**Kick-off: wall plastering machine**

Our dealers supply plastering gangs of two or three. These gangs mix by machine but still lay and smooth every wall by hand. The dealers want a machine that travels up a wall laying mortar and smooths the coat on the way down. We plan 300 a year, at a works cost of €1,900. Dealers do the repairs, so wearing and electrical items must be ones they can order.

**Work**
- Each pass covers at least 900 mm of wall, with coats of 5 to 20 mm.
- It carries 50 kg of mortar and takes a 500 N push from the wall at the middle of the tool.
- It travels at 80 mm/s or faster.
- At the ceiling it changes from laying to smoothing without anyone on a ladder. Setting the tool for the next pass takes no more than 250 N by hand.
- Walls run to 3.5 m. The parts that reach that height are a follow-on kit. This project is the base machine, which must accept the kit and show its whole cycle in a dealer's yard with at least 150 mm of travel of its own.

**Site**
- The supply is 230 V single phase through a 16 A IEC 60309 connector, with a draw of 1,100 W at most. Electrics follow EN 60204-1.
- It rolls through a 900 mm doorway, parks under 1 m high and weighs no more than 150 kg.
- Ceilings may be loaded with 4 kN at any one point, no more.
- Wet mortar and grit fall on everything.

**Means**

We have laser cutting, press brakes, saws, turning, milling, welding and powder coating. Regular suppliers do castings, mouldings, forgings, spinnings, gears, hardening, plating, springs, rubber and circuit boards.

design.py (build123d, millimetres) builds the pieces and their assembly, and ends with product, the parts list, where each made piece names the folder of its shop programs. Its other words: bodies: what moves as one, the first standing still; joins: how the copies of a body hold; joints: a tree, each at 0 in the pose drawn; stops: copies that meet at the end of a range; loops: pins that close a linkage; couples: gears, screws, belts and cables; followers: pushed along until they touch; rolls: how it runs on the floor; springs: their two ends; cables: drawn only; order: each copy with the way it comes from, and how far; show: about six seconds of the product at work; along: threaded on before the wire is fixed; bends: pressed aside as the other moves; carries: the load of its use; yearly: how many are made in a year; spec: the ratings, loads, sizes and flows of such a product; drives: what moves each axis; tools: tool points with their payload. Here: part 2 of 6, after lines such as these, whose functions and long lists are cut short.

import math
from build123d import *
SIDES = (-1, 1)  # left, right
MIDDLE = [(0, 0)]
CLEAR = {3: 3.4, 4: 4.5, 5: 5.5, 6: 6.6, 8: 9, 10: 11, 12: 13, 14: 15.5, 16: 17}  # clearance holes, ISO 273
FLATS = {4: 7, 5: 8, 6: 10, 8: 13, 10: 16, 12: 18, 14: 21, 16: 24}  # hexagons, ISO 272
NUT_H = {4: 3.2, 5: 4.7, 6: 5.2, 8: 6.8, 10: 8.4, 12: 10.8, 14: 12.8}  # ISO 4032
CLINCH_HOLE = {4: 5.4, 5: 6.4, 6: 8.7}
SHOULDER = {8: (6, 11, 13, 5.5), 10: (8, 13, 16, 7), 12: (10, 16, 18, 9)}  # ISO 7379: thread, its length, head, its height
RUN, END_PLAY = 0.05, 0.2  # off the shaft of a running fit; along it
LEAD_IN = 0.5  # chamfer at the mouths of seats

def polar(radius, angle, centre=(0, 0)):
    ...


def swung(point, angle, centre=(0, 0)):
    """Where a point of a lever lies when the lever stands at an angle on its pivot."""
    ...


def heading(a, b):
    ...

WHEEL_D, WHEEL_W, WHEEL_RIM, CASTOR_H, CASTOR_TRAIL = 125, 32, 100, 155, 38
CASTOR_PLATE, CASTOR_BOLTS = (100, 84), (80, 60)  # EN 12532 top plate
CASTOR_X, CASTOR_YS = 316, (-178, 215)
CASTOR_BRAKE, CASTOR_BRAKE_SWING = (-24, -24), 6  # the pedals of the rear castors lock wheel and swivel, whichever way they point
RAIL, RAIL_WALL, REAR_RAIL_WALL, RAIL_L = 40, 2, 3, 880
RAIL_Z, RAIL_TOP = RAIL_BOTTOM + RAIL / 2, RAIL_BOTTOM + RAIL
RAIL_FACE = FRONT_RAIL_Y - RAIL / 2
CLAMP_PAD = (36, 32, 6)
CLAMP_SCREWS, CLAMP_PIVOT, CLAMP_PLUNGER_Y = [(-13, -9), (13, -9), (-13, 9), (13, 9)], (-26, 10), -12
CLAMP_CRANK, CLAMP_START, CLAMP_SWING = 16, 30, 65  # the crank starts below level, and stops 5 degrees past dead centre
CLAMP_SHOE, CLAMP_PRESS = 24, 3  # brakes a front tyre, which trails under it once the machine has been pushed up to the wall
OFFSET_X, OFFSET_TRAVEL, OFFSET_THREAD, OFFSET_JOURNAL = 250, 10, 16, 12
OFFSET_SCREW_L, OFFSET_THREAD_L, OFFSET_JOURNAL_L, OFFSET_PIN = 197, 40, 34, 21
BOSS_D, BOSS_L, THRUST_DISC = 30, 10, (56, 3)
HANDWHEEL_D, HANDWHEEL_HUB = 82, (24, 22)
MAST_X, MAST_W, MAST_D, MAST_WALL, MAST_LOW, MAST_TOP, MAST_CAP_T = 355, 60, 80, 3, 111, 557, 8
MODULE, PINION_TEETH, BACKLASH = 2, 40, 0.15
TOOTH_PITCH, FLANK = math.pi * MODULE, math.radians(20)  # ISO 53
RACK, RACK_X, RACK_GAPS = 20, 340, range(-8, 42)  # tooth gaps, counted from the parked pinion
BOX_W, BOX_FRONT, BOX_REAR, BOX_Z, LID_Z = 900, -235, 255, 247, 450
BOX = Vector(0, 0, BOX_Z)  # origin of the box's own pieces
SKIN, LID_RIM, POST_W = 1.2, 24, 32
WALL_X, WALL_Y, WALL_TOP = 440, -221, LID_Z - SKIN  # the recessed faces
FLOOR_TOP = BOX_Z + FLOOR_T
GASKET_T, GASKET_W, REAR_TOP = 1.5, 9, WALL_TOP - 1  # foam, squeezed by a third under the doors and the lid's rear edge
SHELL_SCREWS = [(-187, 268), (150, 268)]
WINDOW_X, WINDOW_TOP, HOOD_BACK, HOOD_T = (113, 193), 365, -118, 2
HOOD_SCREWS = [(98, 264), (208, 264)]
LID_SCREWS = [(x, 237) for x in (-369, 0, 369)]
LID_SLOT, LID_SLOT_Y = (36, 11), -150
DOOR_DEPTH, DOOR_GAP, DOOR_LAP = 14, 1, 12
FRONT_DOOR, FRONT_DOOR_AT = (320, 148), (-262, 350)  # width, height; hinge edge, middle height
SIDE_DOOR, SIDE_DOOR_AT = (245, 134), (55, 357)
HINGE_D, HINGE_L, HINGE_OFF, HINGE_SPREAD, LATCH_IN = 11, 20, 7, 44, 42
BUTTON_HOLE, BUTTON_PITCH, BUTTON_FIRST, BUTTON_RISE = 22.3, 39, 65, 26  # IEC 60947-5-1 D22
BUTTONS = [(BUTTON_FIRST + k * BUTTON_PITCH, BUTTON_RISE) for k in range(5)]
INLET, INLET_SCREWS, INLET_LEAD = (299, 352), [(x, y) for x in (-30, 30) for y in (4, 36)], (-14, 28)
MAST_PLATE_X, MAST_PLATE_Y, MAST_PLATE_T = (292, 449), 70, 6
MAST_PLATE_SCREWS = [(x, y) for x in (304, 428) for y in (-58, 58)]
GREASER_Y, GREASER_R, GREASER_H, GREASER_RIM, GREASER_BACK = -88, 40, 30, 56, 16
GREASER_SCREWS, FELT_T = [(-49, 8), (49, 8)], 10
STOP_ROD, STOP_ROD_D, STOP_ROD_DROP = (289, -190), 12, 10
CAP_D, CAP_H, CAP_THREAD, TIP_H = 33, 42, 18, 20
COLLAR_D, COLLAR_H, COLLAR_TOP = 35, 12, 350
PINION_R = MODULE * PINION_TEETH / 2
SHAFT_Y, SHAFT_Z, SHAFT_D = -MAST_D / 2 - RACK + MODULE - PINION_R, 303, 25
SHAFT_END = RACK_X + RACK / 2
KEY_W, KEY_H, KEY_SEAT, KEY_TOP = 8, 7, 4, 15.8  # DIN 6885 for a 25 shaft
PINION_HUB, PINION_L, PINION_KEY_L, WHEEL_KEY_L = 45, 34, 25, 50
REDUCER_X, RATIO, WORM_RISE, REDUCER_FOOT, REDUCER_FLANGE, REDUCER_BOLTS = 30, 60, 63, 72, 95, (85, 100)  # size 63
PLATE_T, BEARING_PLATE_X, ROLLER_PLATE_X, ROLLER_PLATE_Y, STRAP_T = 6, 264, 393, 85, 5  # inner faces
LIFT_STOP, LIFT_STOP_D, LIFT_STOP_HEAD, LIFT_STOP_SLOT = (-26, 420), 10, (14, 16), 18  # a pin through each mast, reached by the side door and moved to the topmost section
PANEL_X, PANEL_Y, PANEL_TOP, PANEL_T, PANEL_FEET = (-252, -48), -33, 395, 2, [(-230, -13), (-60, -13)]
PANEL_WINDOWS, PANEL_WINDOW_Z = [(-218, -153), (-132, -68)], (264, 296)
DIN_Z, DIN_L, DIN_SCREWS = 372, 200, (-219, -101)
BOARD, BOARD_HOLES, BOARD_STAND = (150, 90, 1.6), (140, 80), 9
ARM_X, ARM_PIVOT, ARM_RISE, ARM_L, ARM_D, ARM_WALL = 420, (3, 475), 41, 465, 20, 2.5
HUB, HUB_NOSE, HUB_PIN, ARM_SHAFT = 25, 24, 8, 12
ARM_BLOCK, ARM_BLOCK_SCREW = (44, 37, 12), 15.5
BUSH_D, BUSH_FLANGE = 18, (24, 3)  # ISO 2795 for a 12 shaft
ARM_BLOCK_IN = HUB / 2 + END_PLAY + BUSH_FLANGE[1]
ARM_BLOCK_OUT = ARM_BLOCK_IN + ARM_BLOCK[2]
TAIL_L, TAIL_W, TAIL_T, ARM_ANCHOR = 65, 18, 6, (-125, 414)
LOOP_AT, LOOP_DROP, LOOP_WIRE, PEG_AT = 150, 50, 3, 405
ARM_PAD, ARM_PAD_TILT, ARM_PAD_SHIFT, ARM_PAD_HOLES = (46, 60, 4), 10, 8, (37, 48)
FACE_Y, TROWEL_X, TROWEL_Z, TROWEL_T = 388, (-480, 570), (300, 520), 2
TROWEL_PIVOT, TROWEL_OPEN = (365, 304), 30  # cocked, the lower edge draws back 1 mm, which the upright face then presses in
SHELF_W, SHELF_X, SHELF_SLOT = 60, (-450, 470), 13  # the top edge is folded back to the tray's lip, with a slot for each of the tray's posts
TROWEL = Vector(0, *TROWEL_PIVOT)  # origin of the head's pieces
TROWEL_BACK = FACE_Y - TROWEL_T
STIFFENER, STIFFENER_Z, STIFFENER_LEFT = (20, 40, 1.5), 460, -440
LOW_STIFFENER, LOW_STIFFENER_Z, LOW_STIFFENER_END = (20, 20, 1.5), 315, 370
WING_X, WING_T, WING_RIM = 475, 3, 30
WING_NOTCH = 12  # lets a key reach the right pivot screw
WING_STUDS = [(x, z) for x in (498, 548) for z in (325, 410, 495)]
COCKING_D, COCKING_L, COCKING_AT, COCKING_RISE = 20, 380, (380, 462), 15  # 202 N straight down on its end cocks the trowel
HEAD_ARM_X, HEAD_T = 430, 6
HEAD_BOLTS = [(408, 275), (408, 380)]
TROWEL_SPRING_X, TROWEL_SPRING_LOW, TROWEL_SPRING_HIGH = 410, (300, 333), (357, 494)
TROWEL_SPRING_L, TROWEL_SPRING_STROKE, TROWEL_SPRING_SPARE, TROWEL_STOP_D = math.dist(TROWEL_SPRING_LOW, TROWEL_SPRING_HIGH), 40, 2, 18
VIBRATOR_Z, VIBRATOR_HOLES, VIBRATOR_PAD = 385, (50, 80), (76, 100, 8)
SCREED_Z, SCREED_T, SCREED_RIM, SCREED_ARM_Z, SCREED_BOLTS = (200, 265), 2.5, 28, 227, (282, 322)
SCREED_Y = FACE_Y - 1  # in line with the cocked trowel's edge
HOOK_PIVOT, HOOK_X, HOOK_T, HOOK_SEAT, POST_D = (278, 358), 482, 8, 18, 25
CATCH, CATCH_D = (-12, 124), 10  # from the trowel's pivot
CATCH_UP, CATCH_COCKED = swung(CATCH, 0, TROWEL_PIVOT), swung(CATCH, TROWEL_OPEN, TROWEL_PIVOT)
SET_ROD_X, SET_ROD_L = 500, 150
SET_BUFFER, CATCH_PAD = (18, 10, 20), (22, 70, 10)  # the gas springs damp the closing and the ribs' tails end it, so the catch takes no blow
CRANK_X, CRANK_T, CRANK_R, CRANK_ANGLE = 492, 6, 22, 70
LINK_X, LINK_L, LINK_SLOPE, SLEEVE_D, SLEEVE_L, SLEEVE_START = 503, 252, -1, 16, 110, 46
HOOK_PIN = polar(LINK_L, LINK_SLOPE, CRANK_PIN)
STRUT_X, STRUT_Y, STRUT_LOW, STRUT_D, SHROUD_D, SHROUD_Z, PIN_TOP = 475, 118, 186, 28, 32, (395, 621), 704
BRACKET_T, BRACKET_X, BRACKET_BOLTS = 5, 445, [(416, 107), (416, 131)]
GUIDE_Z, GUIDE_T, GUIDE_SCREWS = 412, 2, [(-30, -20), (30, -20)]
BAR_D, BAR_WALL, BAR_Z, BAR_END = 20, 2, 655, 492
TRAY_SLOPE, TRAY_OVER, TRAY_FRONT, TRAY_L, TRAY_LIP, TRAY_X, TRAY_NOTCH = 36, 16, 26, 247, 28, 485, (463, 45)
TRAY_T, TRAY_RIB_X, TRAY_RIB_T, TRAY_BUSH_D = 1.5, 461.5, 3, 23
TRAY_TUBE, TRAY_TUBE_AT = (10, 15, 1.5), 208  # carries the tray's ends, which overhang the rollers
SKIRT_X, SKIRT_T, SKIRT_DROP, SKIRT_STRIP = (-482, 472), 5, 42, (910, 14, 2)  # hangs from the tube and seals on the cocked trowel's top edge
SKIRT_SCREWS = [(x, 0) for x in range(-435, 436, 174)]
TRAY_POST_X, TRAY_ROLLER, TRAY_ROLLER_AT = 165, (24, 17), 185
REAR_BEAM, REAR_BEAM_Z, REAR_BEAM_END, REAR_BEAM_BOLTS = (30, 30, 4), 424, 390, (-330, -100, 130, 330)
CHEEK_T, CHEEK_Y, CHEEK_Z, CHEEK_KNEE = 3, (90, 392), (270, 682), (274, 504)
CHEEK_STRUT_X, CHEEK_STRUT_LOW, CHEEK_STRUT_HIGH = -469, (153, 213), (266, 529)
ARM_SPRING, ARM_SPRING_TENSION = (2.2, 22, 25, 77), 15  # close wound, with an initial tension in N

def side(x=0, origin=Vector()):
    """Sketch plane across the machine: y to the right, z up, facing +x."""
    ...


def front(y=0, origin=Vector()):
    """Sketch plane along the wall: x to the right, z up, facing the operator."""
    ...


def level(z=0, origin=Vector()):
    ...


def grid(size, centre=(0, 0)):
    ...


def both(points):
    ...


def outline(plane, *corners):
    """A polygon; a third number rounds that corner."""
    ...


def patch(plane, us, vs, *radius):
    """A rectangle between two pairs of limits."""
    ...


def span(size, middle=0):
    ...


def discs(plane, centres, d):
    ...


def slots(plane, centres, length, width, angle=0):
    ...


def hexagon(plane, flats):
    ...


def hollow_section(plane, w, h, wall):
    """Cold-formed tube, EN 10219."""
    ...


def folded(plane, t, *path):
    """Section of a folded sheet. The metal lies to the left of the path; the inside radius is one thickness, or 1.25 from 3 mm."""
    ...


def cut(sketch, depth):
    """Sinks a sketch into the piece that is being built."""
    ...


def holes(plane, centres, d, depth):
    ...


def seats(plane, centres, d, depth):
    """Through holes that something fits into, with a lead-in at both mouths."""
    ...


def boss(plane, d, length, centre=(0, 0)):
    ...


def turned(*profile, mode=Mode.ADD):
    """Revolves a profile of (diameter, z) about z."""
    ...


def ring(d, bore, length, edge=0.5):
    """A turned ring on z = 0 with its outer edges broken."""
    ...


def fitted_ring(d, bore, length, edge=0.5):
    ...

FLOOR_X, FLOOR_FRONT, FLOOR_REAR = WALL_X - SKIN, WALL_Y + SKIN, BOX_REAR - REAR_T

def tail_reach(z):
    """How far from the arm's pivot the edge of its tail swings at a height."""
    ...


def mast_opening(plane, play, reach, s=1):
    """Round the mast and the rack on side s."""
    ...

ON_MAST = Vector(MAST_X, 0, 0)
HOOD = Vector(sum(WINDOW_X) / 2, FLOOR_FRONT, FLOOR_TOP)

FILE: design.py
def make_hood_back():
    """Left side and back of the recess that the pump stands in."""
    left, right = WINDOW_X
    with BuildPart() as hood:
        extrude(folded(level(FLOOR_TOP, HOOD), HOOD_T, (left - 25, FLOOR_FRONT), (left, FLOOR_FRONT), (left, HOOD_BACK), (right + HOOD_T, HOOD_BACK)), amount=WINDOW_TOP + HOOD_T - FLOOR_TOP)
        holes(front(FLOOR_FRONT, HOOD), HOOD_SCREWS[:1], CLINCH_HOLE[5], HOOD_T)
    return hood.part


def make_hood_roof():
    left, right = WINDOW_X
    bend = FLOOR_FRONT + 2 * HOOD_T
    with BuildPart() as hood:
        extrude(folded(front(HOOD_BACK, HOOD), HOOD_T, (left, WINDOW_TOP), (right, WINDOW_TOP), (right, FLOOR_TOP)), amount=HOOD_BACK - bend - 1)
        extrude(folded(level(FLOOR_TOP, HOOD), HOOD_T, (right, HOOD_BACK), (right, FLOOR_FRONT), (right + 25, FLOOR_FRONT)), amount=WINDOW_TOP - FLOOR_TOP - 14)
        cut(outline(level(WINDOW_TOP + HOOD_T, HOOD), (left, HOOD_BACK), (left, HOOD_BACK - 3), (left + 3, HOOD_BACK)), HOOD_T)
        holes(front(FLOOR_FRONT, HOOD), HOOD_SCREWS[1:], CLINCH_HOLE[5], HOOD_T)
    return hood.part


SHAFT_KEYS = [(PINION_L / 2 - SHAFT_END, PINION_KEY_L), (REDUCER_X, WHEEL_KEY_L), (SHAFT_END - PINION_L / 2, PINION_KEY_L)]  # middle, length


def make_cross_shaft():
    with BuildPart() as shaft:
        boss(level(-SHAFT_END), SHAFT_D, 2 * SHAFT_END)  # ground bar, h6
        chamfer(shaft.edges().filter_by(GeomType.CIRCLE), LEAD_IN)
        for middle, length in SHAFT_KEYS:
            cut(slots(side(SHAFT_D / 2), [(0, middle)], length, KEY_W, 90), KEY_SEAT)
    return shaft.part


PINION_BORE, PINION_GRUB = SHAFT_D + 0.02, (RACK + PINION_L) / 2


def make_pinion():
    base, root, tip = PINION_R * math.cos(FLANK), PINION_R - 1.25 * MODULE, PINION_R + MODULE

    def half_tooth(r):
        angle = math.acos(min(base / r, 1))
        return math.degrees((TOOTH_PITCH / 2 - BACKLASH) / (2 * PINION_R) + math.tan(FLANK) - FLANK - math.tan(angle) + angle)

    with BuildPart() as pinion:
        with BuildSketch():
            with BuildLine():
                for k in range(PINION_TEETH):
                    middle, step = 360 * k / PINION_TEETH, 360 / PINION_TEETH
                    for s in SIDES:
                        ThreePointArc(*[polar(r, middle + s * half_tooth(r)) for r in (root, PINION_R, tip)])
                    CenterArc((0, 0), tip, middle - half_tooth(tip), 2 * half_tooth(tip))
                    CenterArc((0, 0), root, middle + half_tooth(root), step - 2 * half_tooth(root))
            make_face()
        extrude(amount=RACK)
        ring(PINION_HUB, 0, PINION_L, 1)
        turned((0, 0), (PINION_BORE, 0), (PINION_BORE, PINION_L - 0.5), (PINION_BORE + 1, PINION_L), (0, PINION_L), mode=Mode.SUBTRACT)
        cut(patch(level(PINION_L), (0, KEY_TOP), span(KEY_W)), PINION_L)
        holes(side(PINION_HUB / 2), [(0, PINION_GRUB)], 6, PINION_HUB / 2)
    return pinion.part


PANEL = Vector(sum(PANEL_X) / 2, PANEL_Y, FLOOR_TOP)


def make_gear_panel():
    with BuildPart() as panel:
        extrude(folded(side(PANEL_X[0], PANEL), PANEL_T, (PANEL_Y, PANEL_TOP), (PANEL_Y, FLOOR_TOP), (PANEL_Y + 32, FLOOR_TOP)), amount=PANEL_X[1] - PANEL_X[0])
        holes(level(FLOOR_TOP + PANEL_T, PANEL), PANEL_FEET, CLEAR[5], PANEL_T)
        holes(front(PANEL_Y, PANEL), [(x, DIN_Z) for x in DIN_SCREWS], CLINCH_HOLE[4], PANEL_T)
        for window in PANEL_WINDOWS:
            cut(patch(front(PANEL_Y, PANEL), window, PANEL_WINDOW_Z, 8), PANEL_T)
    return panel.part


def make_control_board():
    with BuildPart() as board:
        extrude(patch(level(), span(BOARD[0]), span(BOARD[1])), amount=BOARD[2])
        holes(level(BOARD[2]), grid(BOARD_HOLES), 3.2, BOARD[2])
    return board.part


# ======== Covers

def door_opening(plane, size, edge, way, height):
    return patch(plane, (edge + way * DOOR_LAP, edge + way * (size[0] - DOOR_LAP)), span(size[1] - 2 * DOOR_LAP, height), 5)


def make_shell():
    face, flank = front(WALL_Y, BOX), side(WALL_X, BOX)
    with BuildPart() as shell:
        extrude(folded(level(), SKIN, (-WALL_X, BOX_REAR), (-WALL_X, WALL_Y), (WALL_X, WALL_Y), (WALL_X, BOX_REAR)), amount=WALL_TOP - BOX_Z)
        cut(door_opening(face, FRONT_DOOR, FRONT_DOOR_AT[0], 1, FRONT_DOOR_AT[1]), SKIN)
        cut(door_opening(flank, SIDE_DOOR, SIDE_DOOR_AT[0], -1, SIDE_DOOR_AT[1]), 2 * WALL_X)
        cut(patch(face, WINDOW_X, (BOX_Z, WINDOW_TOP)), SKIN)
        holes(face, HOOD_SCREWS, CLEAR[5], SKIN)
        holes(face, [swung(at, 0, INLET) for at in INLET_SCREWS], CLINCH_HOLE[4], SKIN)
        holes(face, [swung(INLET_LEAD, 0, INLET)], 16, SKIN)
        holes(flank, SHELL_SCREWS, CLEAR[6], 2 * WALL_X)
        holes(flank, [swung(at, 0, (STRUT_Y, GUIDE_Z)) for at in GUIDE_SCREWS], CLINCH_HOLE[5], 2 * WALL_X)
    return shell.part


def make_right_corner_post():
    """Its origin is the box's lower corner; its top is mitred to the lid's rim."""
    height, edge = LID_Z - BOX_Z - 2 * SKIN - 0.5, 2 * SKIN + 0.5
    drop = LID_RIM - 2 * SKIN
    with BuildPart() as post:
        extrude(folded(level(), SKIN, (-POST_W, WALL_Y - BOX_FRONT), (-POST_W, 0), (0, 0), (0, POST_W), (WALL_X - BOX_W / 2, POST_W)), amount=height)
        for plane, way in ((front(), -1), (side(), 1)):
            cut(outline(plane, (way * edge, height), (way * (edge + drop), height - drop), (way * 2 * POST_W, height - drop), (way * 2 * POST_W, height)), POST_W / 2)
    return post.part


def make_left_corner_post():
    with BuildPart() as post:
        add(make_right_corner_post())
        mirror(about=Plane.YZ, mode=Mode.REPLACE)
    return post.part


def make_lid():
    """Its top lies on z = 0."""
    x, edge, bend = BOX_W / 2, 2 * SKIN + 1, 2 * SKIN
    mitre = LID_RIM - bend
    with BuildPart() as lid:
        extrude(folded(front(BOX_REAR), SKIN, (x, -LID_RIM), (x, 0), (-x, 0), (-x, -LID_RIM)), amount=BOX_REAR - BOX_FRONT - edge)
        extrude(folded(side(), SKIN, (0, 0), (BOX_FRONT, 0), (BOX_FRONT, -LID_RIM)), amount=x - edge, both=True)
        cut(outline(side(x), (BOX_FRONT + edge, -bend), (BOX_FRONT + edge + mitre, -LID_RIM), (BOX_FRONT + edge, -LID_RIM)), BOX_W)
        for s in SIDES:
            cut(outline(front(BOX_FRONT), (s * (x - edge), -bend), (s * (x - edge - mitre), -LID_RIM), (s * (x - edge), -LID_RIM)), SKIN)
            cut(patch(level(), span(MAST_W + 6, s * MAST_X), (-MAST_D / 2 - RACK - 3, MAST_D / 2 + 3), 3), SKIN)
            cut(patch(level(), span(10, s * ARM_X), span(48, ARM_PIVOT[0]), 3), SKIN)
        cut(slots(level(), both([(ARM_X, LID_SLOT_Y)]), *LID_SLOT), SKIN)
        holes(level(), LID_SCREWS, CLEAR[6], SKIN)
        holes(level(), both(MAST_PLATE_SCREWS + [(RACK_X + u, GREASER_Y + v) for u, v in GREASER_SCREWS]), CLEAR[5], SKIN)
        holes(level(), both([STOP_ROD]), STOP_ROD_D + 0.6, SKIN)
    return lid.part


def door(size, buttons=()):
    """A pan with its face on z = 0 and its hinge edge on x = 0."""
    (w, h), edge = size, 2 * SKIN + 0.5
    with BuildPart() as pan:
        extrude(folded(front(), SKIN, (w, -DOOR_DEPTH), (w, 0), (0, 0), (0, -DOOR_DEPTH)), amount=h / 2 - edge, both=True)
        extrude(folded(side(edge), SKIN, (h / 2, -DOOR_DEPTH), (h / 2, 0), (-h / 2, 0), (-h / 2, -DOOR_DEPTH)), amount=w - 2 * edge)
        holes(level(), [(w - LATCH_IN, 0)], 16.3, SKIN)
        if buttons:
            holes(level(), buttons, BUTTON_HOLE, SKIN)
    return pan.part


def make_front_door():
    return door(FRONT_DOOR, BUTTONS)


def make_side_door():
    return door(SIDE_DOOR)


def door_gasket(size):
    """Lies on the shell, under the door's rim."""
    w, h = (length + 2 for length in size)
    with BuildPart() as gasket:
        extrude(patch(level(), span(w), span(h), 3), amount=GASKET_T)
        cut(patch(level(GASKET_T), span(w - 2 * GASKET_W), span(h - 2 * GASKET_W), 3), GASKET_T)
    return gasket.part


def make_front_gasket():
    return door_gasket(FRONT_DOOR)


def make_side_gasket():
    return door_gasket(SIDE_DOOR)


def make_lid_gasket():
    with BuildPart() as gasket:
        extrude(patch(level(), span(2 * FLOOR_X), span(2 * GASKET_W)), amount=GASKET_T)
        holes(level(GASKET_T), [(x, 0) for x, _ in LID_SCREWS], CLEAR[6], GASKET_T)
    return gasket.part


ARM_BLOCK_SCREWS = grid((ARM_BLOCK_IN + ARM_BLOCK_OUT, 2 * ARM_BLOCK_SCREW), (ARM_X, ARM_PIVOT[0]))


def make_right_mast_plate():
    """Scrapes the mast and carries a trip arm; the ends of its slot are the arm's stops."""
    top, stops = level(MAST_PLATE_T, ON_MAST), 2 * tail_reach(LID_Z)
    with BuildPart() as plate:
        extrude(patch(top, MAST_PLATE_X, span(2 * MAST_PLATE_Y), 14), amount=-MAST_PLATE_T)
        cut(mast_opening(top, 1, MAST_PLATE_Y), MAST_PLATE_T)
        cut(patch(top, span(TAIL_T + 3, ARM_X), span(stops, ARM_PIVOT[0])), MAST_PLATE_T)
        holes(top, MAST_PLATE_SCREWS, CLEAR[5], MAST_PLATE_T)
        with Locations(*[Location((x - MAST_X, y, 0), (180, 0, 0)) for x, y in ARM_BLOCK_SCREWS]):
            CounterSinkHole(CLEAR[5] / 2, 11.2 / 2, counter_sink_angle=90)  # ISO 10642
    return plate.part


def make_left_mast_plate():
    with BuildPart() as plate:
        add(make_right_mast_plate())
        mirror(about=Plane.YZ, mode=Mode.REPLACE)
    return plate.part


def half_round(plane, r):
    """The greaser's plan: round toward the operator, square toward the rack."""
    with BuildSketch(plane) as shape:
        with BuildLine():
            ThreePointArc((-r, 0), (0, -r), (r, 0))
            Polyline((r, 0), (r, GREASER_BACK), (-r, GREASER_BACK), (-r, 0))
        make_face()
    return shape.sketch


def make_greaser_flange():
    with BuildPart() as flange:
        extrude(half_round(level(), GREASER_RIM), amount=SKIN)
        cut(half_round(level(SKIN), GREASER_R - SKIN), SKIN)
        holes(level(SKIN), GREASER_SCREWS, CLEAR[5], SKIN)
    return flange.part


def make_greaser_wall():
    with BuildPart() as wall:
        extrude(half_round(level(SKIN), GREASER_R), amount=GREASER_H - SKIN)
        cut(half_round(level(GREASER_H), GREASER_R - SKIN), GREASER_H)
    return wall.part


def make_greaser_top():
    with BuildPart() as top:
        extrude(half_round(level(), GREASER_R), amount=SKIN)
    return top.part


def make_greaser_felt():
    """Oiled felt whose tongue wipes the rack."""
    with BuildPart() as felt:
        extrude(half_round(level(), GREASER_R - SKIN), amount=FELT_T)
        extrude(patch(level(), span(RACK), (0, -MAST_D / 2 - RACK - GREASER_Y)), amount=FELT_T)
    return felt.part


STOP_ROD_LOW = RAIL_TOP + TIP_H
STOP_ROD_L = LID_Z + STOP_ROD_DROP - STOP_ROD_LOW  # to the shoulder under the cap


def make_stop_rod():
    d, top = STOP_ROD_D, STOP_ROD_L + CAP_THREAD
    with BuildPart() as rod:
        turned((0, 0), (d - 1, 0), (d, 0.5), (d, STOP_ROD_L), (6, STOP_ROD_L), (6, STOP_ROD_L + 3), (8, STOP_ROD_L + 3), (8, top - 1), (6, top), (0, top))
        holes(level(14), MIDDLE, 6, 14)
    return rod.part


def make_stop_collar():
    with BuildPart() as collar:
        fitted_ring(COLLAR_D, STOP_ROD_D + 0.1, COLLAR_H)
        holes(side(COLLAR_D / 2), [(0, COLLAR_H / 2)], 6, COLLAR_D / 2)
    return collar.part


CAP_PROFILE = [(CAP_D - 2, 0), (CAP_D, 1), (CAP_D, 14), (CAP_D - 6, 20), (CAP_D - 6, 23), (CAP_D, 29), (CAP_D, CAP_H - 3), (CAP_D - 6, CAP_H)]


def make_blue_cap():
    with BuildPart() as cap:
        turned((0, 0), *CAP_PROFILE, (0, CAP_H))
        holes(level(CAP_THREAD + 3), MIDDLE, 8, CAP_THREAD + 3)
    return cap.part


# ======== Trip arms: each lies along -y from its pivot

def make_arm_block():
    (length, height, t), rise = ARM_BLOCK, ARM_PIVOT[1] - LID_Z - MAST_PLATE_T
    with BuildPart() as block:
        extrude(outline(side(), (-length / 2, -rise), (length / 2, -rise), (length / 2, height - rise, 10), (-length / 2, height - rise, 10)), amount=t / 2, both=True)
        seats(side(t / 2), MIDDLE, BUSH_D, t)
        holes(level(13 - rise), [(0, s * ARM_BLOCK_SCREW) for s in SIDES], 5, 13)
    return block.part


def make_arm_hub():
    with BuildPart() as hub:
        extrude(patch(front(HUB / 2), span(HUB), span(HUB)), amount=HUB / 2 + HUB_NOSE)
        seats(side(HUB / 2), MIDDLE, ARM_SHAFT, HUB)
        holes(level(HUB / 2), [(HUB_PIN, 0)], 4, HUB)
    return hub.part


def make_arm_tube():
    with BuildPart() as tube:
        boss(front(-HUB_NOSE), ARM_D, ARM_L)
        holes(front(-HUB_NOSE - ARM_L), MIDDLE, ARM_D - 2 * ARM_WALL, ARM_L)
        split(bisect_by=Plane(Location((0, -ARM_L, 0), (ARM_RISE + ARM_PAD_TILT, 0, 0))), keep=Keep.BOTTOM)
        holes(level(ARM_D / 2), [(0, -LOOP_AT), (0, -PEG_AT)], CLEAR[6], ARM_D / 2)
    return tube.part


TAIL_WAY = ARM_RISE / 2 - 90


def make_arm_tail():
    """Reaches through the lid to the arm's spring and the top switch."""
    with BuildPart() as tail:
        extrude(slots(side(), [polar(TAIL_L / 2, TAIL_WAY)], TAIL_L + TAIL_W, TAIL_W, TAIL_WAY), amount=TAIL_T / 2, both=True)
        split(bisect_by=level(-HUB / 2), keep=Keep.BOTTOM)
        holes(side(TAIL_T / 2), [polar(TAIL_L, TAIL_WAY)], 4.2, TAIL_T)
    return tail.part


LOOP_R = (ARM_D + LOOP_WIRE) / 2
LOOP_TOP = 4


def make_arm_loop():
    """Dips through the lid when the arm is laid flat for transport."""
    bow = LOOP_R + LOOP_WIRE / 2 - LOOP_DROP
    with BuildPart() as loop:
        with BuildLine(Plane.XZ):
            Line((-LOOP_R, LOOP_TOP), (-LOOP_R, bow))
            ThreePointArc((-LOOP_R, bow), (0, bow - LOOP_R), (LOOP_R, bow))
            Line((LOOP_R, bow), (LOOP_R, LOOP_TOP))
        sweep(discs(level(LOOP_TOP), [(-LOOP_R, 0)], LOOP_WIRE))
    return loop.part


def make_arm_pad():
    with BuildPart() as pad:
        extrude(patch(level(), span(ARM_PAD[0]), span(ARM_PAD[1]), 4), amount=ARM_PAD[2])
        holes(level(ARM_PAD[2]), grid(ARM_PAD_HOLES), 4, ARM_PAD[2])
    return pad.part


ARM_JOURNAL_L = 2 * ARM_BLOCK_OUT
CRANK_SHAFT_L = CRANK_X - ARM_X - ARM_BLOCK_OUT - END_PLAY


def arm_shaft(s, d, length):
    """The journal hangs below z = 0; the head, or the reach to the crank, stands above."""
    journal = ARM_SHAFT - RUN
    with BuildPart() as shaft:
        turned((0, -ARM_JOURNAL_L), (journal - 2, -ARM_JOURNAL_L), (journal, 1 - ARM_JOURNAL_L), (journal, 0), (d, 0), (d, length - 1), (d - 2, length), (0, length))
        holes(side(d / 2), [(0, s * HUB_PIN - ARM_BLOCK_OUT - END_PLAY)], 4, d)
    return shaft.part


def make_arm_shaft():
    return arm_shaft(-1, 25, 5)


def make_crank_shaft():
    return arm_shaft(1, 18, CRANK_SHAFT_L)


def make_crank():
    with BuildPart() as crank:
        extrude(slots(side(), [(CRANK_R / 2 - 4, 0)], CRANK_R + 32, 24), amount=CRANK_T)
        holes(side(CRANK_T), [(CRANK_R, 0)], 6, CRANK_T)
    return crank.part


SLEEVE_TAP = 20


def make_link_sleeve():
    with BuildPart() as sleeve:
        ring(SLEEVE_D, 0, SLEEVE_L, 1)
        for z in (SLEEVE_TAP, SLEEVE_L):
            holes(level(z), MIDDLE, 8, SLEEVE_TAP)
    return sleeve.part


# ======== Trowel

def make_head_arm():
    back, face, (y, z) = BOX_REAR + HEAD_T, side(HEAD_T / 2, TROWEL), TROWEL_PIVOT
    with BuildPart() as arm:
        extrude(outline(face, (back, SCREED_ARM_Z - 18, 4), (338, SCREED_ARM_Z - 18, 6), (338, z - 30, 10), (y, z - 18, 12), (y + 17, z - 12, 12), (y + 17, z + 7, 16), (298, 411, 8), (back, 411)), amount=-HEAD_T)
        seats(face, [TROWEL_PIVOT], BUSH_D, HEAD_T)
        holes(face, [HOOK_PIVOT], 12.5, HEAD_T)
        holes(face, [(at, SCREED_ARM_Z) for at in SCREED_BOLTS], CLEAR[8], HEAD_T)
        holes(face, [TROWEL_SPRING_LOW], 10, HEAD_T)
    return arm.part


def make_head_foot():
    """Its origin lies between its two bolts."""
    (x, low), (_, high) = HEAD_BOLTS
    with BuildPart() as foot:
        extrude(patch(front(HEAD_T), (-14, HEAD_ARM_X + 2 * HEAD_T - x), span(high - low + 40), 4), amount=HEAD_T)
        holes(front(), [(0, z) for z in span(high - low)], CLEAR[8], HEAD_T)
    return foot.part


POST_L = HOOK_X - HEAD_ARM_X - HEAD_T - END_PLAY
POST_SEAT_L = HOOK_T + 2 * END_PLAY


def make_hook_post():
    top = POST_L + POST_SEAT_L
    with BuildPart() as post:
        turned((12.1, 0), (POST_D - 1, 0), (POST_D, 0.5), (POST_D, POST_L), (HOOK_SEAT - 0.1, POST_L), (HOOK_SEAT - 0.1, top - 0.5), (HOOK_SEAT - 1.1, top), (12.1, top))
    return post.part


SWIVEL_X = HOOK_X + HOOK_T + END_PLAY  # its head's underside
SWIVEL_HEAD = 2 * (SET_ROD_X - SWIVEL_X)
SWIVEL_GROOVE = SWIVEL_X - HEAD_ARM_X + END_PLAY  # for a DIN 6799 clip, size 9
SWIVEL_L, CLIP_GROOVE = SWIVEL_GROOVE + 5, (9, 1.3)


def make_swivel():
    """The setting rod slides through its head, and the rod's upper nut and its buffer stop against it."""
    d, (groove, width) = 12 - RUN, CLIP_GROOVE
    with BuildPart() as swivel:
        turned((0, -SWIVEL_L), (d - 2, -SWIVEL_L), (d, 1 - SWIVEL_L), (d, 0), (POST_D, 0), (POST_D, SWIVEL_HEAD - 1), (POST_D - 2, SWIVEL_HEAD), (0, SWIVEL_HEAD))
        revolve(patch(Plane.XZ, (groove / 2, d), (-SWIVEL_GROOVE - width, -SWIVEL_GROOVE)), Axis.Z, mode=Mode.SUBTRACT)
        holes(side(POST_D / 2), [(0, SWIVEL_HEAD / 2)], 10.3, POST_D)
    return swivel.part


def make_hook():
    """Holds the cocked trowel by its catch pin. The face of its beak is square to the pull, so that the load can't open it."""
    reach, way = math.dist(HOOK_PIVOT, CATCH_COCKED) + CATCH_D / 2 + 0.1, heading(HOOK_PIVOT, CATCH_COCKED)
    arm, lean = math.dist(HOOK_PIVOT, HOOK_PIN), heading(HOOK_PIVOT, HOOK_PIN)
    beak = [(*swung(at, way), *r) for *at, r in [(-17, -17, [10]), (20, -17, [10]), (reach - 16, 7, [4]), (reach, 7, [1]), (reach, -2, []), (reach + 4, -2, [])]]
    eye = [(*swung((arm + 11, s * 11), lean), 9) for s in SIDES]
    with BuildPart() as hook:
        extrude(outline(side(), *beak, (*swung((reach + 26, 14), way), 10), *eye, (*swung((-17, 17), lean), 14)), amount=HOOK_T)
        seats(side(HOOK_T), MIDDLE, HOOK_SEAT, HOOK_T)
        holes(side(HOOK_T), [polar(arm, lean)], 6, HOOK_T)
    return hook.part


def make_trowel_plate():
    (low, high), nose = TROWEL_Z, FACE_Y - SHELF_W
    relief = high - 2 * TROWEL_T - 1
    with BuildPart() as plate:
        extrude(folded(side(TROWEL_X[0], TROWEL), TROWEL_T, (FACE_Y, low), (FACE_Y, high), (nose, high)), amount=WING_X - TROWEL_X[0])
        extrude(patch(front(FACE_Y, TROWEL), (WING_X, TROWEL_X[1]), TROWEL_Z), amount=TROWEL_T)
        for gap in ((TROWEL_X[0], SHELF_X[0]), *[span(SHELF_SLOT, s * TRAY_POST_X) for s in SIDES], (SHELF_X[1], WING_X)):
            cut(patch(front(nose, TROWEL), gap, (relief, high)), SHELF_W)
        ends = plate.edges().filter_by(Axis.Y).group_by(Axis.X)
        fillet(ends[0] + ends[-1], 2)
    return plate.part


def make_upper_stiffener():
    with BuildPart() as tube:
        extrude(hollow_section(side(STIFFENER_LEFT), *STIFFENER), amount=WING_X - STIFFENER_LEFT)
    return tube.part


def make_lower_stiffener():
    with BuildPart() as tube:
        extrude(hollow_section(side(), *LOW_STIFFENER), amount=LOW_STIFFENER_END, both=True)
    return tube.part


def make_trowel_rib():
    """Upright, its tail bears with 550 N under the spacer of the gas spring's lower eye."""
    face, (y, z), (nose, top) = side(HEAD_T / 2, TROWEL), TROWEL_PIVOT, (TROWEL_SPRING_HIGH[0] - 12, TROWEL_SPRING_HIGH[1] + 12)
    tip, seat = TROWEL_SPRING_LOW[0] - 7, TROWEL_SPRING_LOW[1] - TROWEL_STOP_D / 2
    tail = [(nose, seat, 8), (tip, seat, 3), (tip, seat - 9, 3), (y - 8, z - 15, 12)]
    with BuildPart() as rib:
        extrude(outline(face, (TROWEL_BACK, top), (nose, top, 12), *tail, (y + 6, z - 15, 8), (TROWEL_BACK, TROWEL_Z[0] + 2)), amount=-HEAD_T)
        cut(patch(face, (TROWEL_BACK - STIFFENER[0] - 0.5, TROWEL_BACK), span(STIFFENER[1] + 1, STIFFENER_Z)), HEAD_T)
        holes(face, [TROWEL_PIVOT, TROWEL_SPRING_HIGH], 10, HEAD_T)  # tapped; a nut jams each screw
    return rib.part


def make_vibrator_pad():
    with BuildPart() as pad:
        extrude(patch(level(), span(VIBRATOR_PAD[0]), span(VIBRATOR_PAD[1]), 6), amount=VIBRATOR_PAD[2])
        holes(level(VIBRATOR_PAD[2]), grid(VIBRATOR_HOLES), 6, VIBRATOR_PAD[2])
    return pad.part


def make_trowel_wing():
    """Stiffens the end that overhangs the last strip, and carries the catch pin. It is welded along its heel, and to the upper stiffener's end."""
    (low, high), nose, gusset = TROWEL_Z, 290, side(WING_X + WING_T, TROWEL)
    with BuildPart() as wing:
        extrude(folded(level(low, TROWEL), WING_T, (TROWEL_X[1], TROWEL_BACK - WING_RIM), (TROWEL_X[1], TROWEL_BACK), (WING_X, TROWEL_BACK), (WING_X, nose)), amount=high - low)
        cut(outline(gusset, (nose, high), (nose, high - 26), (TROWEL_BACK - 18, high)), WING_T)
        cut(outline(gusset, (nose, low), (nose + 50, low), (nose + 40, 415, 10), (nose, 450)), WING_T)
        cut(slots(gusset, [(TROWEL_PIVOT[0], TROWEL_PIVOT[1] - WING_NOTCH / 2)], 2 * WING_NOTCH, WING_NOTCH, 90), WING_T)
        holes(gusset, [CATCH_UP], 8.2, WING_T)
        holes(front(TROWEL_BACK - WING_T, TROWEL), WING_STUDS, 8.4, WING_T)
    return wing.part


def make_catch_pad():
    with BuildPart() as pad:
        extrude(patch(level(), span(CATCH_PAD[0]), span(CATCH_PAD[1]), 6), amount=CATCH_PAD[2])
        holes(level(CATCH_PAD[2]), MIDDLE, 8, CATCH_PAD[2])
    return pad.part


def make_cocking_rod():
    with BuildPart() as rod:
        boss(level(), COCKING_D, COCKING_L)
    return rod.part


def make_screed_bar():
    low, high = SCREED_Z
    with BuildPart() as bar:
        extrude(folded(side(TROWEL_X[0], TROWEL), SCREED_T, (SCREED_Y, low), (SCREED_Y, high), (SCREED_Y - SCREED_RIM, high)), amount=TROWEL_X[1] - TROWEL_X[0])
    return bar.part


def make_screed_arm():
    face, (low, high), tail = side(HEAD_T / 2, TROWEL), span(36, SCREED_ARM_Z), SCREED_BOLTS[0] - 24
    with BuildPart() as arm:
        extrude(outline(face, (tail, low, 6), (SCREED_Y - SCREED_T, low), (SCREED_Y - SCREED_T, high), (tail, high, 6)), amount=-HEAD_T)
        cut(slots(face, [(y, SCREED_ARM_Z) for y in SCREED_BOLTS], 24, CLEAR[8]), HEAD_T)
    return arm.part


# ======== Hopper

def strut_bracket(s, length):
    """Hangs under the floor on side s; its origin is the strut's seat."""
    origin, low = Vector(s * STRUT_X, STRUT_Y, STRUT_LOW), STRUT_LOW
    path = [(s * (STRUT_X + 18), low), (s * BRACKET_X, low), (s * BRACKET_X, BOX_Z), (s * ROLLER_PLATE_X, BOX_Z)]
    with BuildPart() as bracket:
        extrude(folded(front(STRUT_Y - 24, origin), BRACKET_T, *path[::s]), amount=-length)
        holes(level(BOX_Z, origin), [(s * x, y) for x, y in BRACKET_BOLTS], CLEAR[8], BRACKET_T)
        holes(level(), MIDDLE, 10.5, BRACKET_T)
        if s < 0:
            holes(side(BRACKET_T - BRACKET_X, origin), [CHEEK_STRUT_LOW], 6, BRACKET_T)
    return bracket.part


def make_right_strut_bracket():
    return strut_bracket(1, 50)


def make_left_strut_bracket():
    return strut_bracket(-1, 72)


STRUT_NECK = BAR_Z - BAR_D / 2 - SHROUD_Z[1]
STRUT_PIN_L, STRUT_PIN_TAP = PIN_TOP - SHROUD_Z[1], 15


def make_strut_pin():
    """Carries the tray's bar; the ceiling pushes on its tip."""
    with BuildPart() as pin:
        turned((0, 0), (19, 0), (20, 0.5), (20, STRUT_NECK), (12, STRUT_NECK), (12, STRUT_PIN_L - 1.5), (9, STRUT_PIN_L), (0, STRUT_PIN_L))
        holes(level(STRUT_PIN_TAP), MIDDLE, 10, STRUT_PIN_TAP)
    return pin.part


def make_strut_guide():
    """Its origin lies on the box's side; the shroud slides in its eye."""
    reach = STRUT_X - WALL_X
    with BuildPart() as guide:
        extrude(folded(front(), GUIDE_T, (reach - 17, 0), (0, 0), (0, -30)), amount=40, both=True)
        extrude(outline(level(), (reach - 17, -21), (reach + 21, -21, 20), (reach + 21, 21, 20), (reach - 17, 21)), amount=-GUIDE_T)
        holes(level(), [(reach, 0)], SHROUD_D + 0.6, GUIDE_T)
        holes(side(GUIDE_T), GUIDE_SCREWS, CLEAR[5], GUIDE_T)
    return guide.part


def make_tray_bar():
    with BuildPart() as bar:
        boss(side(-BAR_END), BAR_D, 2 * BAR_END)
        holes(side(BAR_END), MIDDLE, BAR_D - 2 * BAR_WALL, 2 * BAR_END)
        holes(level(BAR_D / 2), both([(STRUT_X, 0)]), 12.2, BAR_D)
    return bar.part


HOPPER = Vector(0, STRUT_Y, BAR_Z)


def make_cheek():
    (nose, wall), (low, high), face = CHEEK_Y, CHEEK_Z, side(0, HOPPER)
    with BuildPart() as cheek:
        extrude(outline(face, (wall, high, 30), (nose, high, 14), (nose, high - 42, 14), (STRUT_Y + 14, high - 60), CHEEK_KNEE, (CHEEK_KNEE[0], low, 6), (wall - 6, low, 6)), amount=-CHEEK_T)
        holes(face, [CHEEK_STRUT_HIGH], 6.2, CHEEK_T)
        holes(side(), MIDDLE, 8, CHEEK_T)
    return cheek.part


def make_tray():
    """Drawn level, about its bar."""
    top = TRAY_OVER + TRAY_T
    with BuildPart() as tray:
        extrude(folded(side(), TRAY_T, (TRAY_L, top), (-TRAY_FRONT, top), (-TRAY_FRONT, top - TRAY_LIP), (12 - TRAY_FRONT, top - TRAY_LIP)), amount=TRAY_NOTCH[0], both=True)
        extrude(patch(level(TRAY_OVER), span(2 * TRAY_X), (TRAY_NOTCH[1], TRAY_L), 5), amount=TRAY_T)
    return tray.part


def make_tray_rib():
    with BuildPart() as rib:
        extrude(outline(side(), (-17, TRAY_OVER), (-17, -4, 6), (-7, -17, 6), (30, -17, 20), (TRAY_L - 14, TRAY_OVER - 5), (TRAY_L - 14, TRAY_OVER)), amount=TRAY_RIB_T / 2, both=True)
        holes(side(TRAY_RIB_T / 2), MIDDLE, TRAY_BUSH_D, TRAY_RIB_T)
    return rib.part


def make_tray_tube():
    with BuildPart() as tube:
        extrude(hollow_section(side(), *TRAY_TUBE), amount=TRAY_RIB_X - TRAY_RIB_T / 2, both=True)
        holes(front(-TRAY_TUBE[0] / 2), SKIRT_SCREWS, CLEAR[4], TRAY_TUBE[0])
    return tube.part


def make_tray_skirt():
    """Its ends pass under the tray's ribs, and its edge is notched for the posts."""
    (left, right), rib, top = SKIRT_X, TRAY_RIB_X - TRAY_RIB_T, SKIRT_STRIP[1] / 2
    with BuildPart() as skirt:
        extrude(outline(level(), (left, -SKIRT_DROP), (right, -SKIRT_DROP), (right, -1), (rib, -1), (rib, top), (-rib, top), (-rib, -1), (left, -1)), amount=SKIRT_T)
        cut(slots(level(SKIRT_T), both([(TRAY_POST_X, -SKIRT_DROP)]), 16, 11, 90), SKIRT_T)
        holes(level(SKIRT_T), SKIRT_SCREWS, CLEAR[4], SKIRT_T)
    return skirt.part


def make_skirt_strip():
    length, width, t = SKIRT_STRIP
    with BuildPart() as strip:
        extrude(patch(level(), span(length), span(width), 2), amount=t)
        holes(level(t), SKIRT_SCREWS, CLEAR[4], t)
    return strip.part


def make_rear_beam():
    """An angle: the leg along y is bolted to the box, and the other carries the tray's posts."""
    w, h, t = REAR_BEAM
    with BuildPart() as beam:
        extrude(outline(side(), (0, 0), (w, 0), (w, t), (t, t), (t, h), (0, h)), amount=REAR_BEAM_END, both=True)
        holes(level(t), [(x, w / 2) for x in REAR_BEAM_BOLTS], CLEAR[8], t)
        holes(front(), both([(TRAY_POST_X, h / 2)]), 10.5, t)
    return beam.part


def make_tray_roller():
    with BuildPart() as roller:
        fitted_ring(TRAY_ROLLER[0], 10, TRAY_ROLLER[1])
    return roller.part


TAIL_EYE = polar(TAIL_L, TAIL_WAY - ARM_RISE, ARM_PIVOT)


def hooked(a, b, inward):
    """Where the wire's middle lies when a spring pulls on two eyes or pins."""
    return [polar(inward, heading(a, b), a), polar(inward, heading(b, a), b)]


ARM_SPRING_ENDS = hooked(ARM_ANCHOR, TAIL_EYE, 0.8)


def coil(size, length):
    wire, d, *_ = size
    with BuildPart() as tube:
        boss(level(), d, length)
        holes(level(length), MIDDLE, d - 2 * wire, length)
    return tube.part


def make_arm_spring():
    return coil(ARM_SPRING, math.dist(*ARM_SPRING_ENDS))


# ======== Standard parts

def screw_shank(d, length):
    turned((0, 0), (d, 0), (d, 0.1 * d - length), (0.8 * d, -length), (0, -length))


def make_cap_screw(d, length):
    head, key = {3: (5.5, 2.5), 4: (7, 3), 5: (8.5, 4), 6: (10, 5), 8: (13, 6)}[d]  # ISO 4762
    with BuildPart() as screw:
        turned((0, 0), (head, 0), (head, 0.9 * d), (0.9 * head, d), (0, d))
        screw_shank(d, length)
        cut(hexagon(level(d), key), 0.55 * d)
    return screw.part


def make_button_screw(d, length):
    head, key = {4: (7.6, 2.5), 5: (9.5, 3), 6: (10.5, 4)}[d]  # ISO 7380
    with BuildPart() as screw:
        turned((0, 0), (head, 0), (head, 0.08 * d), (0.85 * head, 0.33 * d, 0.25 * d), (0.45 * head, 0.55 * d), (0, 0.55 * d))
        screw_shank(d, length)
        cut(hexagon(level(0.55 * d), key), 0.35 * d)
    return screw.part


def make_sunk_screw(d, length):
    with BuildPart() as screw:  # ISO 10642
        turned((0, 0), (2.24 * d, 0), (d, -0.62 * d), (0, -0.62 * d))
        screw_shank(d, length)
        cut(hexagon(level(), 0.6 * d), 0.4 * d)
    return screw.part


def make_set_screw(d, length):
    with BuildPart() as screw:  # ISO 4026
        screw_shank(d, length)
        cut(hexagon(level(), d / 2), d / 2)
    return screw.part


def make_bolt(d, length):
    with BuildPart() as bolt:  # ISO 4017
        extrude(hexagon(level(), FLATS[d]), amount={6: 4, 8: 5.3, 10: 6.4, 12: 7.5, 14: 8.8}[d])
        screw_shank(d, length)
    return bolt.part


def make_shoulder_screw(d, length):
    """The shoulder stands on z = 0, with the thread below it."""
    thread, reach, head, height = SHOULDER[d]
    with BuildPart() as screw:
        turned((0, 0), (d - RUN, 0), (d - RUN, length), (head, length), (head, length + height - 0.6), (head - 1.2, length + height), (0, length + height))
        screw_shank(thread, reach)
        cut(hexagon(level(length + height), d / 2), height / 2)
    return screw.part


def make_nut(d, height=None, flats=None):
    height = height or NUT_H[d]
    with BuildPart() as nut:
        extrude(hexagon(level(), flats or FLATS[d]), amount=height)
        holes(level(height), MIDDLE, d, height)
    return nut.part


def make_lock_nut(d):
    height = max(NUT_H[d] + 0.3 * d, 5)
    with BuildPart() as nut:  # ISO 10511
        add(make_nut(d))
        turned((d, NUT_H[d]), (0.94 * FLATS[d], NUT_H[d]), (0.8 * FLATS[d], height), (d, height))
    return nut.part


def make_clinch_nut(d):
    body, height = {4: (7.9, 2), 5: (8.7, 2), 6: (11, 4)}[d]
    with BuildPart() as nut:
        turned((d, -0.9), (CLINCH_HOLE[d], -0.9), (CLINCH_HOLE[d], 0), (body, 0), (body, height), (d, height))
    return nut.part


def make_sleeve(d, bore, length):
    """A washer or a spacer."""
    with BuildPart() as sleeve:
        boss(level(), d, length)
        holes(level(length), MIDDLE, bore, length)
    return sleeve.part


def make_spring_pin(d, length):
    with BuildPart() as pin:  # ISO 8752, about its middle
        Cylinder(d / 2, length)
        chamfer(pin.edges().filter_by(GeomType.CIRCLE), 0.08 * d)
        Hole(0.3 * d)
    return pin.part


def make_lock_pin():
    """Its head stands on z = 0, with the button that frees the balls behind the mast's far wall."""
    d, (head, height) = LIFT_STOP_D - RUN, LIFT_STOP_HEAD
    with BuildPart() as pin:
        turned((0, -MAST_W - 6), (d - 2, -MAST_W - 6), (d, -MAST_W - 5), (d, 0), (head, 0), (head, height, 1), (6, height), (6, height + 2), (0, height + 2))
        with Locations(*[(s * (d / 2 - 1), 0, -MAST_W - 1.2) for s in SIDES]):
            Sphere(1.5)
    return pin.part


def make_bush(bore, d, length, flange, flange_t):
    """The flange stands on z = 0, and the sleeve hangs below it."""
    with BuildPart() as bush:
        turned((bore, flange_t - length), (d, flange_t - length), (d, 0), (flange, 0), (flange, flange_t), (bore, flange_t))
    return bush.part


def make_key(length):
    with BuildPart() as key:  # DIN 6885 A
        extrude(slots(level(), MIDDLE, length, KEY_W), amount=KEY_H)
    return key.part


def make_eye_bolt(d, length):
    eye, width = {8: (18, 9), 10: (20, 12)}[d]  # DIN 444 B: the eye lies along x, the shank along -z
    with BuildPart() as bolt:
        boss(side(-width / 2), eye, width)
        screw_shank(d, length)
        holes(side(width / 2), MIDDLE, d, width)
    return bolt.part


def make_spring_post():
    """Its eye lies at the origin, and the M6 shank along -z."""
    with BuildPart() as post:
        screw_shank(6, 30)
        cut(patch(level(), span(8), span(8)), 9)
        extrude(slots(front(2), [(0, -4)], 16, 8, 90), amount=4)
        holes(front(-2), MIDDLE, 4.2, 4)
    return post.part


def make_e_clip():
    with BuildPart() as clip:  # DIN 6799, size 9
        add(make_sleeve(18.5, CLIP_GROOVE[0], 1.1))
        cut(patch(level(1.1), (0, 10), span(7.6)), 1.1)
    return clip.part


def make_weld_stud():
    with BuildPart() as stud:  # ISO 13918 PT M6 x 12
        turned((0, 0), (7.5, 0), (7.5, 1.4), (6, 1.4), (6, 12), (0, 12))
    return stud.part


EARTH_COLLAR, EARTH_STUD_L = 2, 12


def make_earth_stud():
    with BuildPart() as stud:  # its collar stays free of paint
        turned((0, 0), (14, 0), (14, EARTH_COLLAR), (5, EARTH_COLLAR), (5, EARTH_STUD_L), (0, EARTH_STUD_L))
    return stud.part


def make_cable_clip():
    with BuildPart() as clip:
        extrude(patch(level(), span(25), span(25), 2), amount=2)
        extrude(patch(side(-4), span(17), (0, 17), 1.5), amount=8)
        cut(patch(side(4), span(13), (9, 15), 1), 8)
    return clip.part


def make_buffer(d, height):
    """A rubber stop under z = 0 with an M6 stud above it."""
    with BuildPart() as buffer:
        turned((0, -height), (d, -height, 3), (d, 0), (6, 0), (6, 10), (0, 10))
    return buffer.part


def make_gland():
    with BuildPart() as gland:  # M16 x 1.5
        turned((0, -8), (16, -8), (16, 0), (15.2, 0), (15.2, 5.5), (21.2, 5.5), (21.2, 19), (15.2, 25), (0, 25))
        extrude(hexagon(level(), 19), amount=3.5)
        holes(level(25), MIDDLE, 8, 33)
    return gland.part


def make_grommet(bore, hole, wall):
    with BuildPart() as grommet:
        turned((bore, 2), (hole + 5, 2, 1), (hole + 5, 0), (hole, 0), (hole, -wall), (hole + 1.6, -wall), (hole - 1, -wall - 2), (bore, -wall - 2))
    return grommet.part


def make_tube_plug():
    bore = BAR_D - 2 * BAR_WALL + 0.4  # over its ribs
    with BuildPart() as plug:
        turned((0, 0), (bore - 3, 0), (bore - 3, -9), (bore, -9), (bore, 0), (BAR_D, 0), (BAR_D, 3, 2), (0, 3))
    return plug.part


def make_ring_pull():
    with BuildPart() as pull:
        turned((0, 0), (12, 0), (12, 10, 4), (0, 10))
        screw_shank(6, 8)
        with Locations((-21, 0, 5)):
            Torus(21, 1.75, rotation=(0, 0, 180))
    return pull.part


# ======== Bought units of the base

AXLE = (-CASTOR_TRAIL, WHEEL_D / 2 - CASTOR_H)


def make_castor_plate():
    with BuildPart() as plate:
        extrude(patch(level(), span(CASTOR_PLATE[0]), span(CASTOR_PLATE[1]), 8), amount=-3)
        holes(level(), grid(CASTOR_BOLTS), CLEAR[8], 3)
        turned((0, -3), (46, -3), (59, -8.4), (12, -8.4), (12, -17.1), (18, -17.1), (12, -20), (0, -20))  # upper race and king pin
    return plate.part


def make_castor_fork():
    y, z = AXLE
    with BuildPart() as fork:
        extrude(folded(front(), 3, (22, z - 14), (22, -14), (-22, -14), (-22, z - 14)), amount=60, both=True)
        extrude(outline(side(), (32, -13), (-32, -13), (y - 16, z - 13, 11), (y + 8, z - 13, 11), (32, -26)), amount=30, both=True, mode=Mode.INTERSECT)
        turned((0, -14), (64, -14), (59, -8.5), (0, -8.5))  # lower race
        holes(level(), MIDDLE, 12.2, 20)
        holes(side(22), [CASTOR_BRAKE], 5.1, 44)
        boss(side(-22), 10, 44, AXLE)
        for s in SIDES:
            extrude(hexagon(Plane((s * 22, y, z), z_dir=(s, 0, 0)), 15), amount=6)
    return fork.part


def make_castor_wheel():
    w = WHEEL_W / 2
    half = [(10.2, 18.8), (24, 18.8), (30, 9), (WHEEL_RIM - 22, 9), (WHEEL_RIM - 12, w - 1), (WHEEL_RIM, w - 1), (WHEEL_RIM, 5), (WHEEL_RIM + 10, 5)]
    with BuildPart() as wheel:
        turned(*half, *[(d, -z) for d, z in half[::-1]])
    return wheel.part


def make_castor_tyre():
    w = WHEEL_W / 2
    with BuildPart() as tyre:
        turned((WHEEL_RIM, -w), (WHEEL_D, -w, 10), (WHEEL_D, w, 10), (WHEEL_RIM, w), (WHEEL_RIM, 5), (WHEEL_RIM + 10, 5), (WHEEL_RIM + 10, -5), (WHEEL_RIM, -5))
    return tyre.part


def make_castor_brake():
    """Trodden down, its shoe bites 3 into the tyre and its tail into the king pin's crown."""
    shoe = [polar(WHEEL_D / 2 + 2, angle, AXLE) for angle in (124, 110)]
    with BuildPart() as pedal:
        extrude(outline(side(), (6, -23.2), (-18, -23.2), (-20, -19.5), (-28, -19.5), (-60, -25), (-112, -36), (-112, -40), (-80, -35), *shoe, (-50, -27), (-28, -28), (6, -27)), amount=12, both=True)
        boss(side(-23), 5, 46, CASTOR_BRAKE)
    return pedal.part


CLAMP_PIN, CLAMP_SHUT = (polar(CLAMP_CRANK, -angle, CLAMP_PIVOT) for angle in (CLAMP_START, CLAMP_START + CLAMP_SWING))
CLAMP_STROKE = CLAMP_PIN[1] - CLAMP_PIVOT[1] + CLAMP_CRANK


def make_clamp_body():
    with BuildPart() as body:
        extrude(patch(front(), span(36), span(RAIL - 6), 3), amount=3)
        extrude(outline(level(CLAMP_SHUT[1] - 6), (-7, -1), (-7, -20, 6), (7, -20, 6), (7, -1)), amount=-22)
        holes(level(), [(0, CLAMP_PLUNGER_Y)], 8.1, 36)
        for x in (-6.7, 4.2):
            extrude(outline(side(x), (-1, -13), (-14, -13), (-33, 4, 5), (-33, 17, 6), (-1, 17)), amount=2.5)
        boss(side(-8), 5, 16, CLAMP_PIVOT)
        holes(front(-3), CLAMP_SCREWS, CLEAR[4], 3)
    return body.part


def make_clamp_lever():
    with BuildPart() as lever:
        extrude(slots(side(0.2), [(-42, CLAMP_PIVOT[1])], 42, 10), amount=3.8)
        extrude(slots(side(0.2), [polar(CLAMP_CRANK / 2, -CLAMP_START, CLAMP_PIVOT)], CLAMP_CRANK + 9, 9, -CLAMP_START), amount=3.8)
        holes(side(4), [CLAMP_PIVOT], 5.1, 4)
        boss(side(-4), 4, 5, CLAMP_PIN)
    return lever.part


def make_clamp_grip():
    with BuildPart() as grip:
        extrude(slots(side(-4), [(-54, CLAMP_PIVOT[1])], 32, 15), amount=12)
        add(make_clamp_lever(), mode=Mode.SUBTRACT)
    return grip.part


def make_clamp_plunger():
    """The front end of its slot stops the crank past dead centre."""
    y, (rear, z), nose = CLAMP_PLUNGER_Y, CLAMP_PIN, CLAMP_SHUT[0]
    ahead, reach = CASTOR_YS[0] - CASTOR_TRAIL - (RAIL_FACE - CLAMP_PAD[2] + y), WHEEL_D / 2 - CLAMP_PRESS
    lean = math.asin(ahead / reach)
    sole = WHEEL_D / 2 + reach * math.cos(lean) + CLAMP_STROKE - RAIL_Z
    with BuildPart() as plunger:
        boss(level(sole + 2), 8, z - 6 - sole, (0, y))
        extrude(patch(Plane(Location((0, y, sole), (math.degrees(lean), 0, 0))), span(CLAMP_SHOE), span(CLAMP_SHOE), 4), amount=4)
        cut(patch(level(z), (0, 5), span(10, y)), 5)
        extrude(patch(side(-4), (nose - 5, rear + 5), span(10, z)), amount=3.8)
        cut(slots(side(), [((nose + rear) / 2, z)], rear - nose + 4, 4.1), 4)
    return plunger.part


HANDWHEEL_AT = BOSS_L + 1 + END_PLAY + THRUST_DISC[1]  # from the rail's face


def make_handwheel():
    hub, length = HANDWHEEL_HUB
    with BuildPart() as wheel:
        ring(hub, 0, length, 1)
        revolve(patch(Plane.XZ, (HANDWHEEL_D / 2 - 11, HANDWHEEL_D / 2), (length - 11, length + 4), 4.5), Axis.Z)
        extrude(patch(level(length - 7), span(14), span(HANDWHEEL_D - 12)), amount=7)
        extrude(slots(level(length), [(0, -8)], 56, 15, 90), amount=12)  # the handle, folded in
        fillet(wheel.edges().group_by(Axis.Z)[-1], 5)
        holes(level(length), MIDDLE, OFFSET_JOURNAL, length)
        holes(side(hub / 2), [(0, OFFSET_PIN - HANDWHEEL_AT)], 4, hub)
    return wheel.part
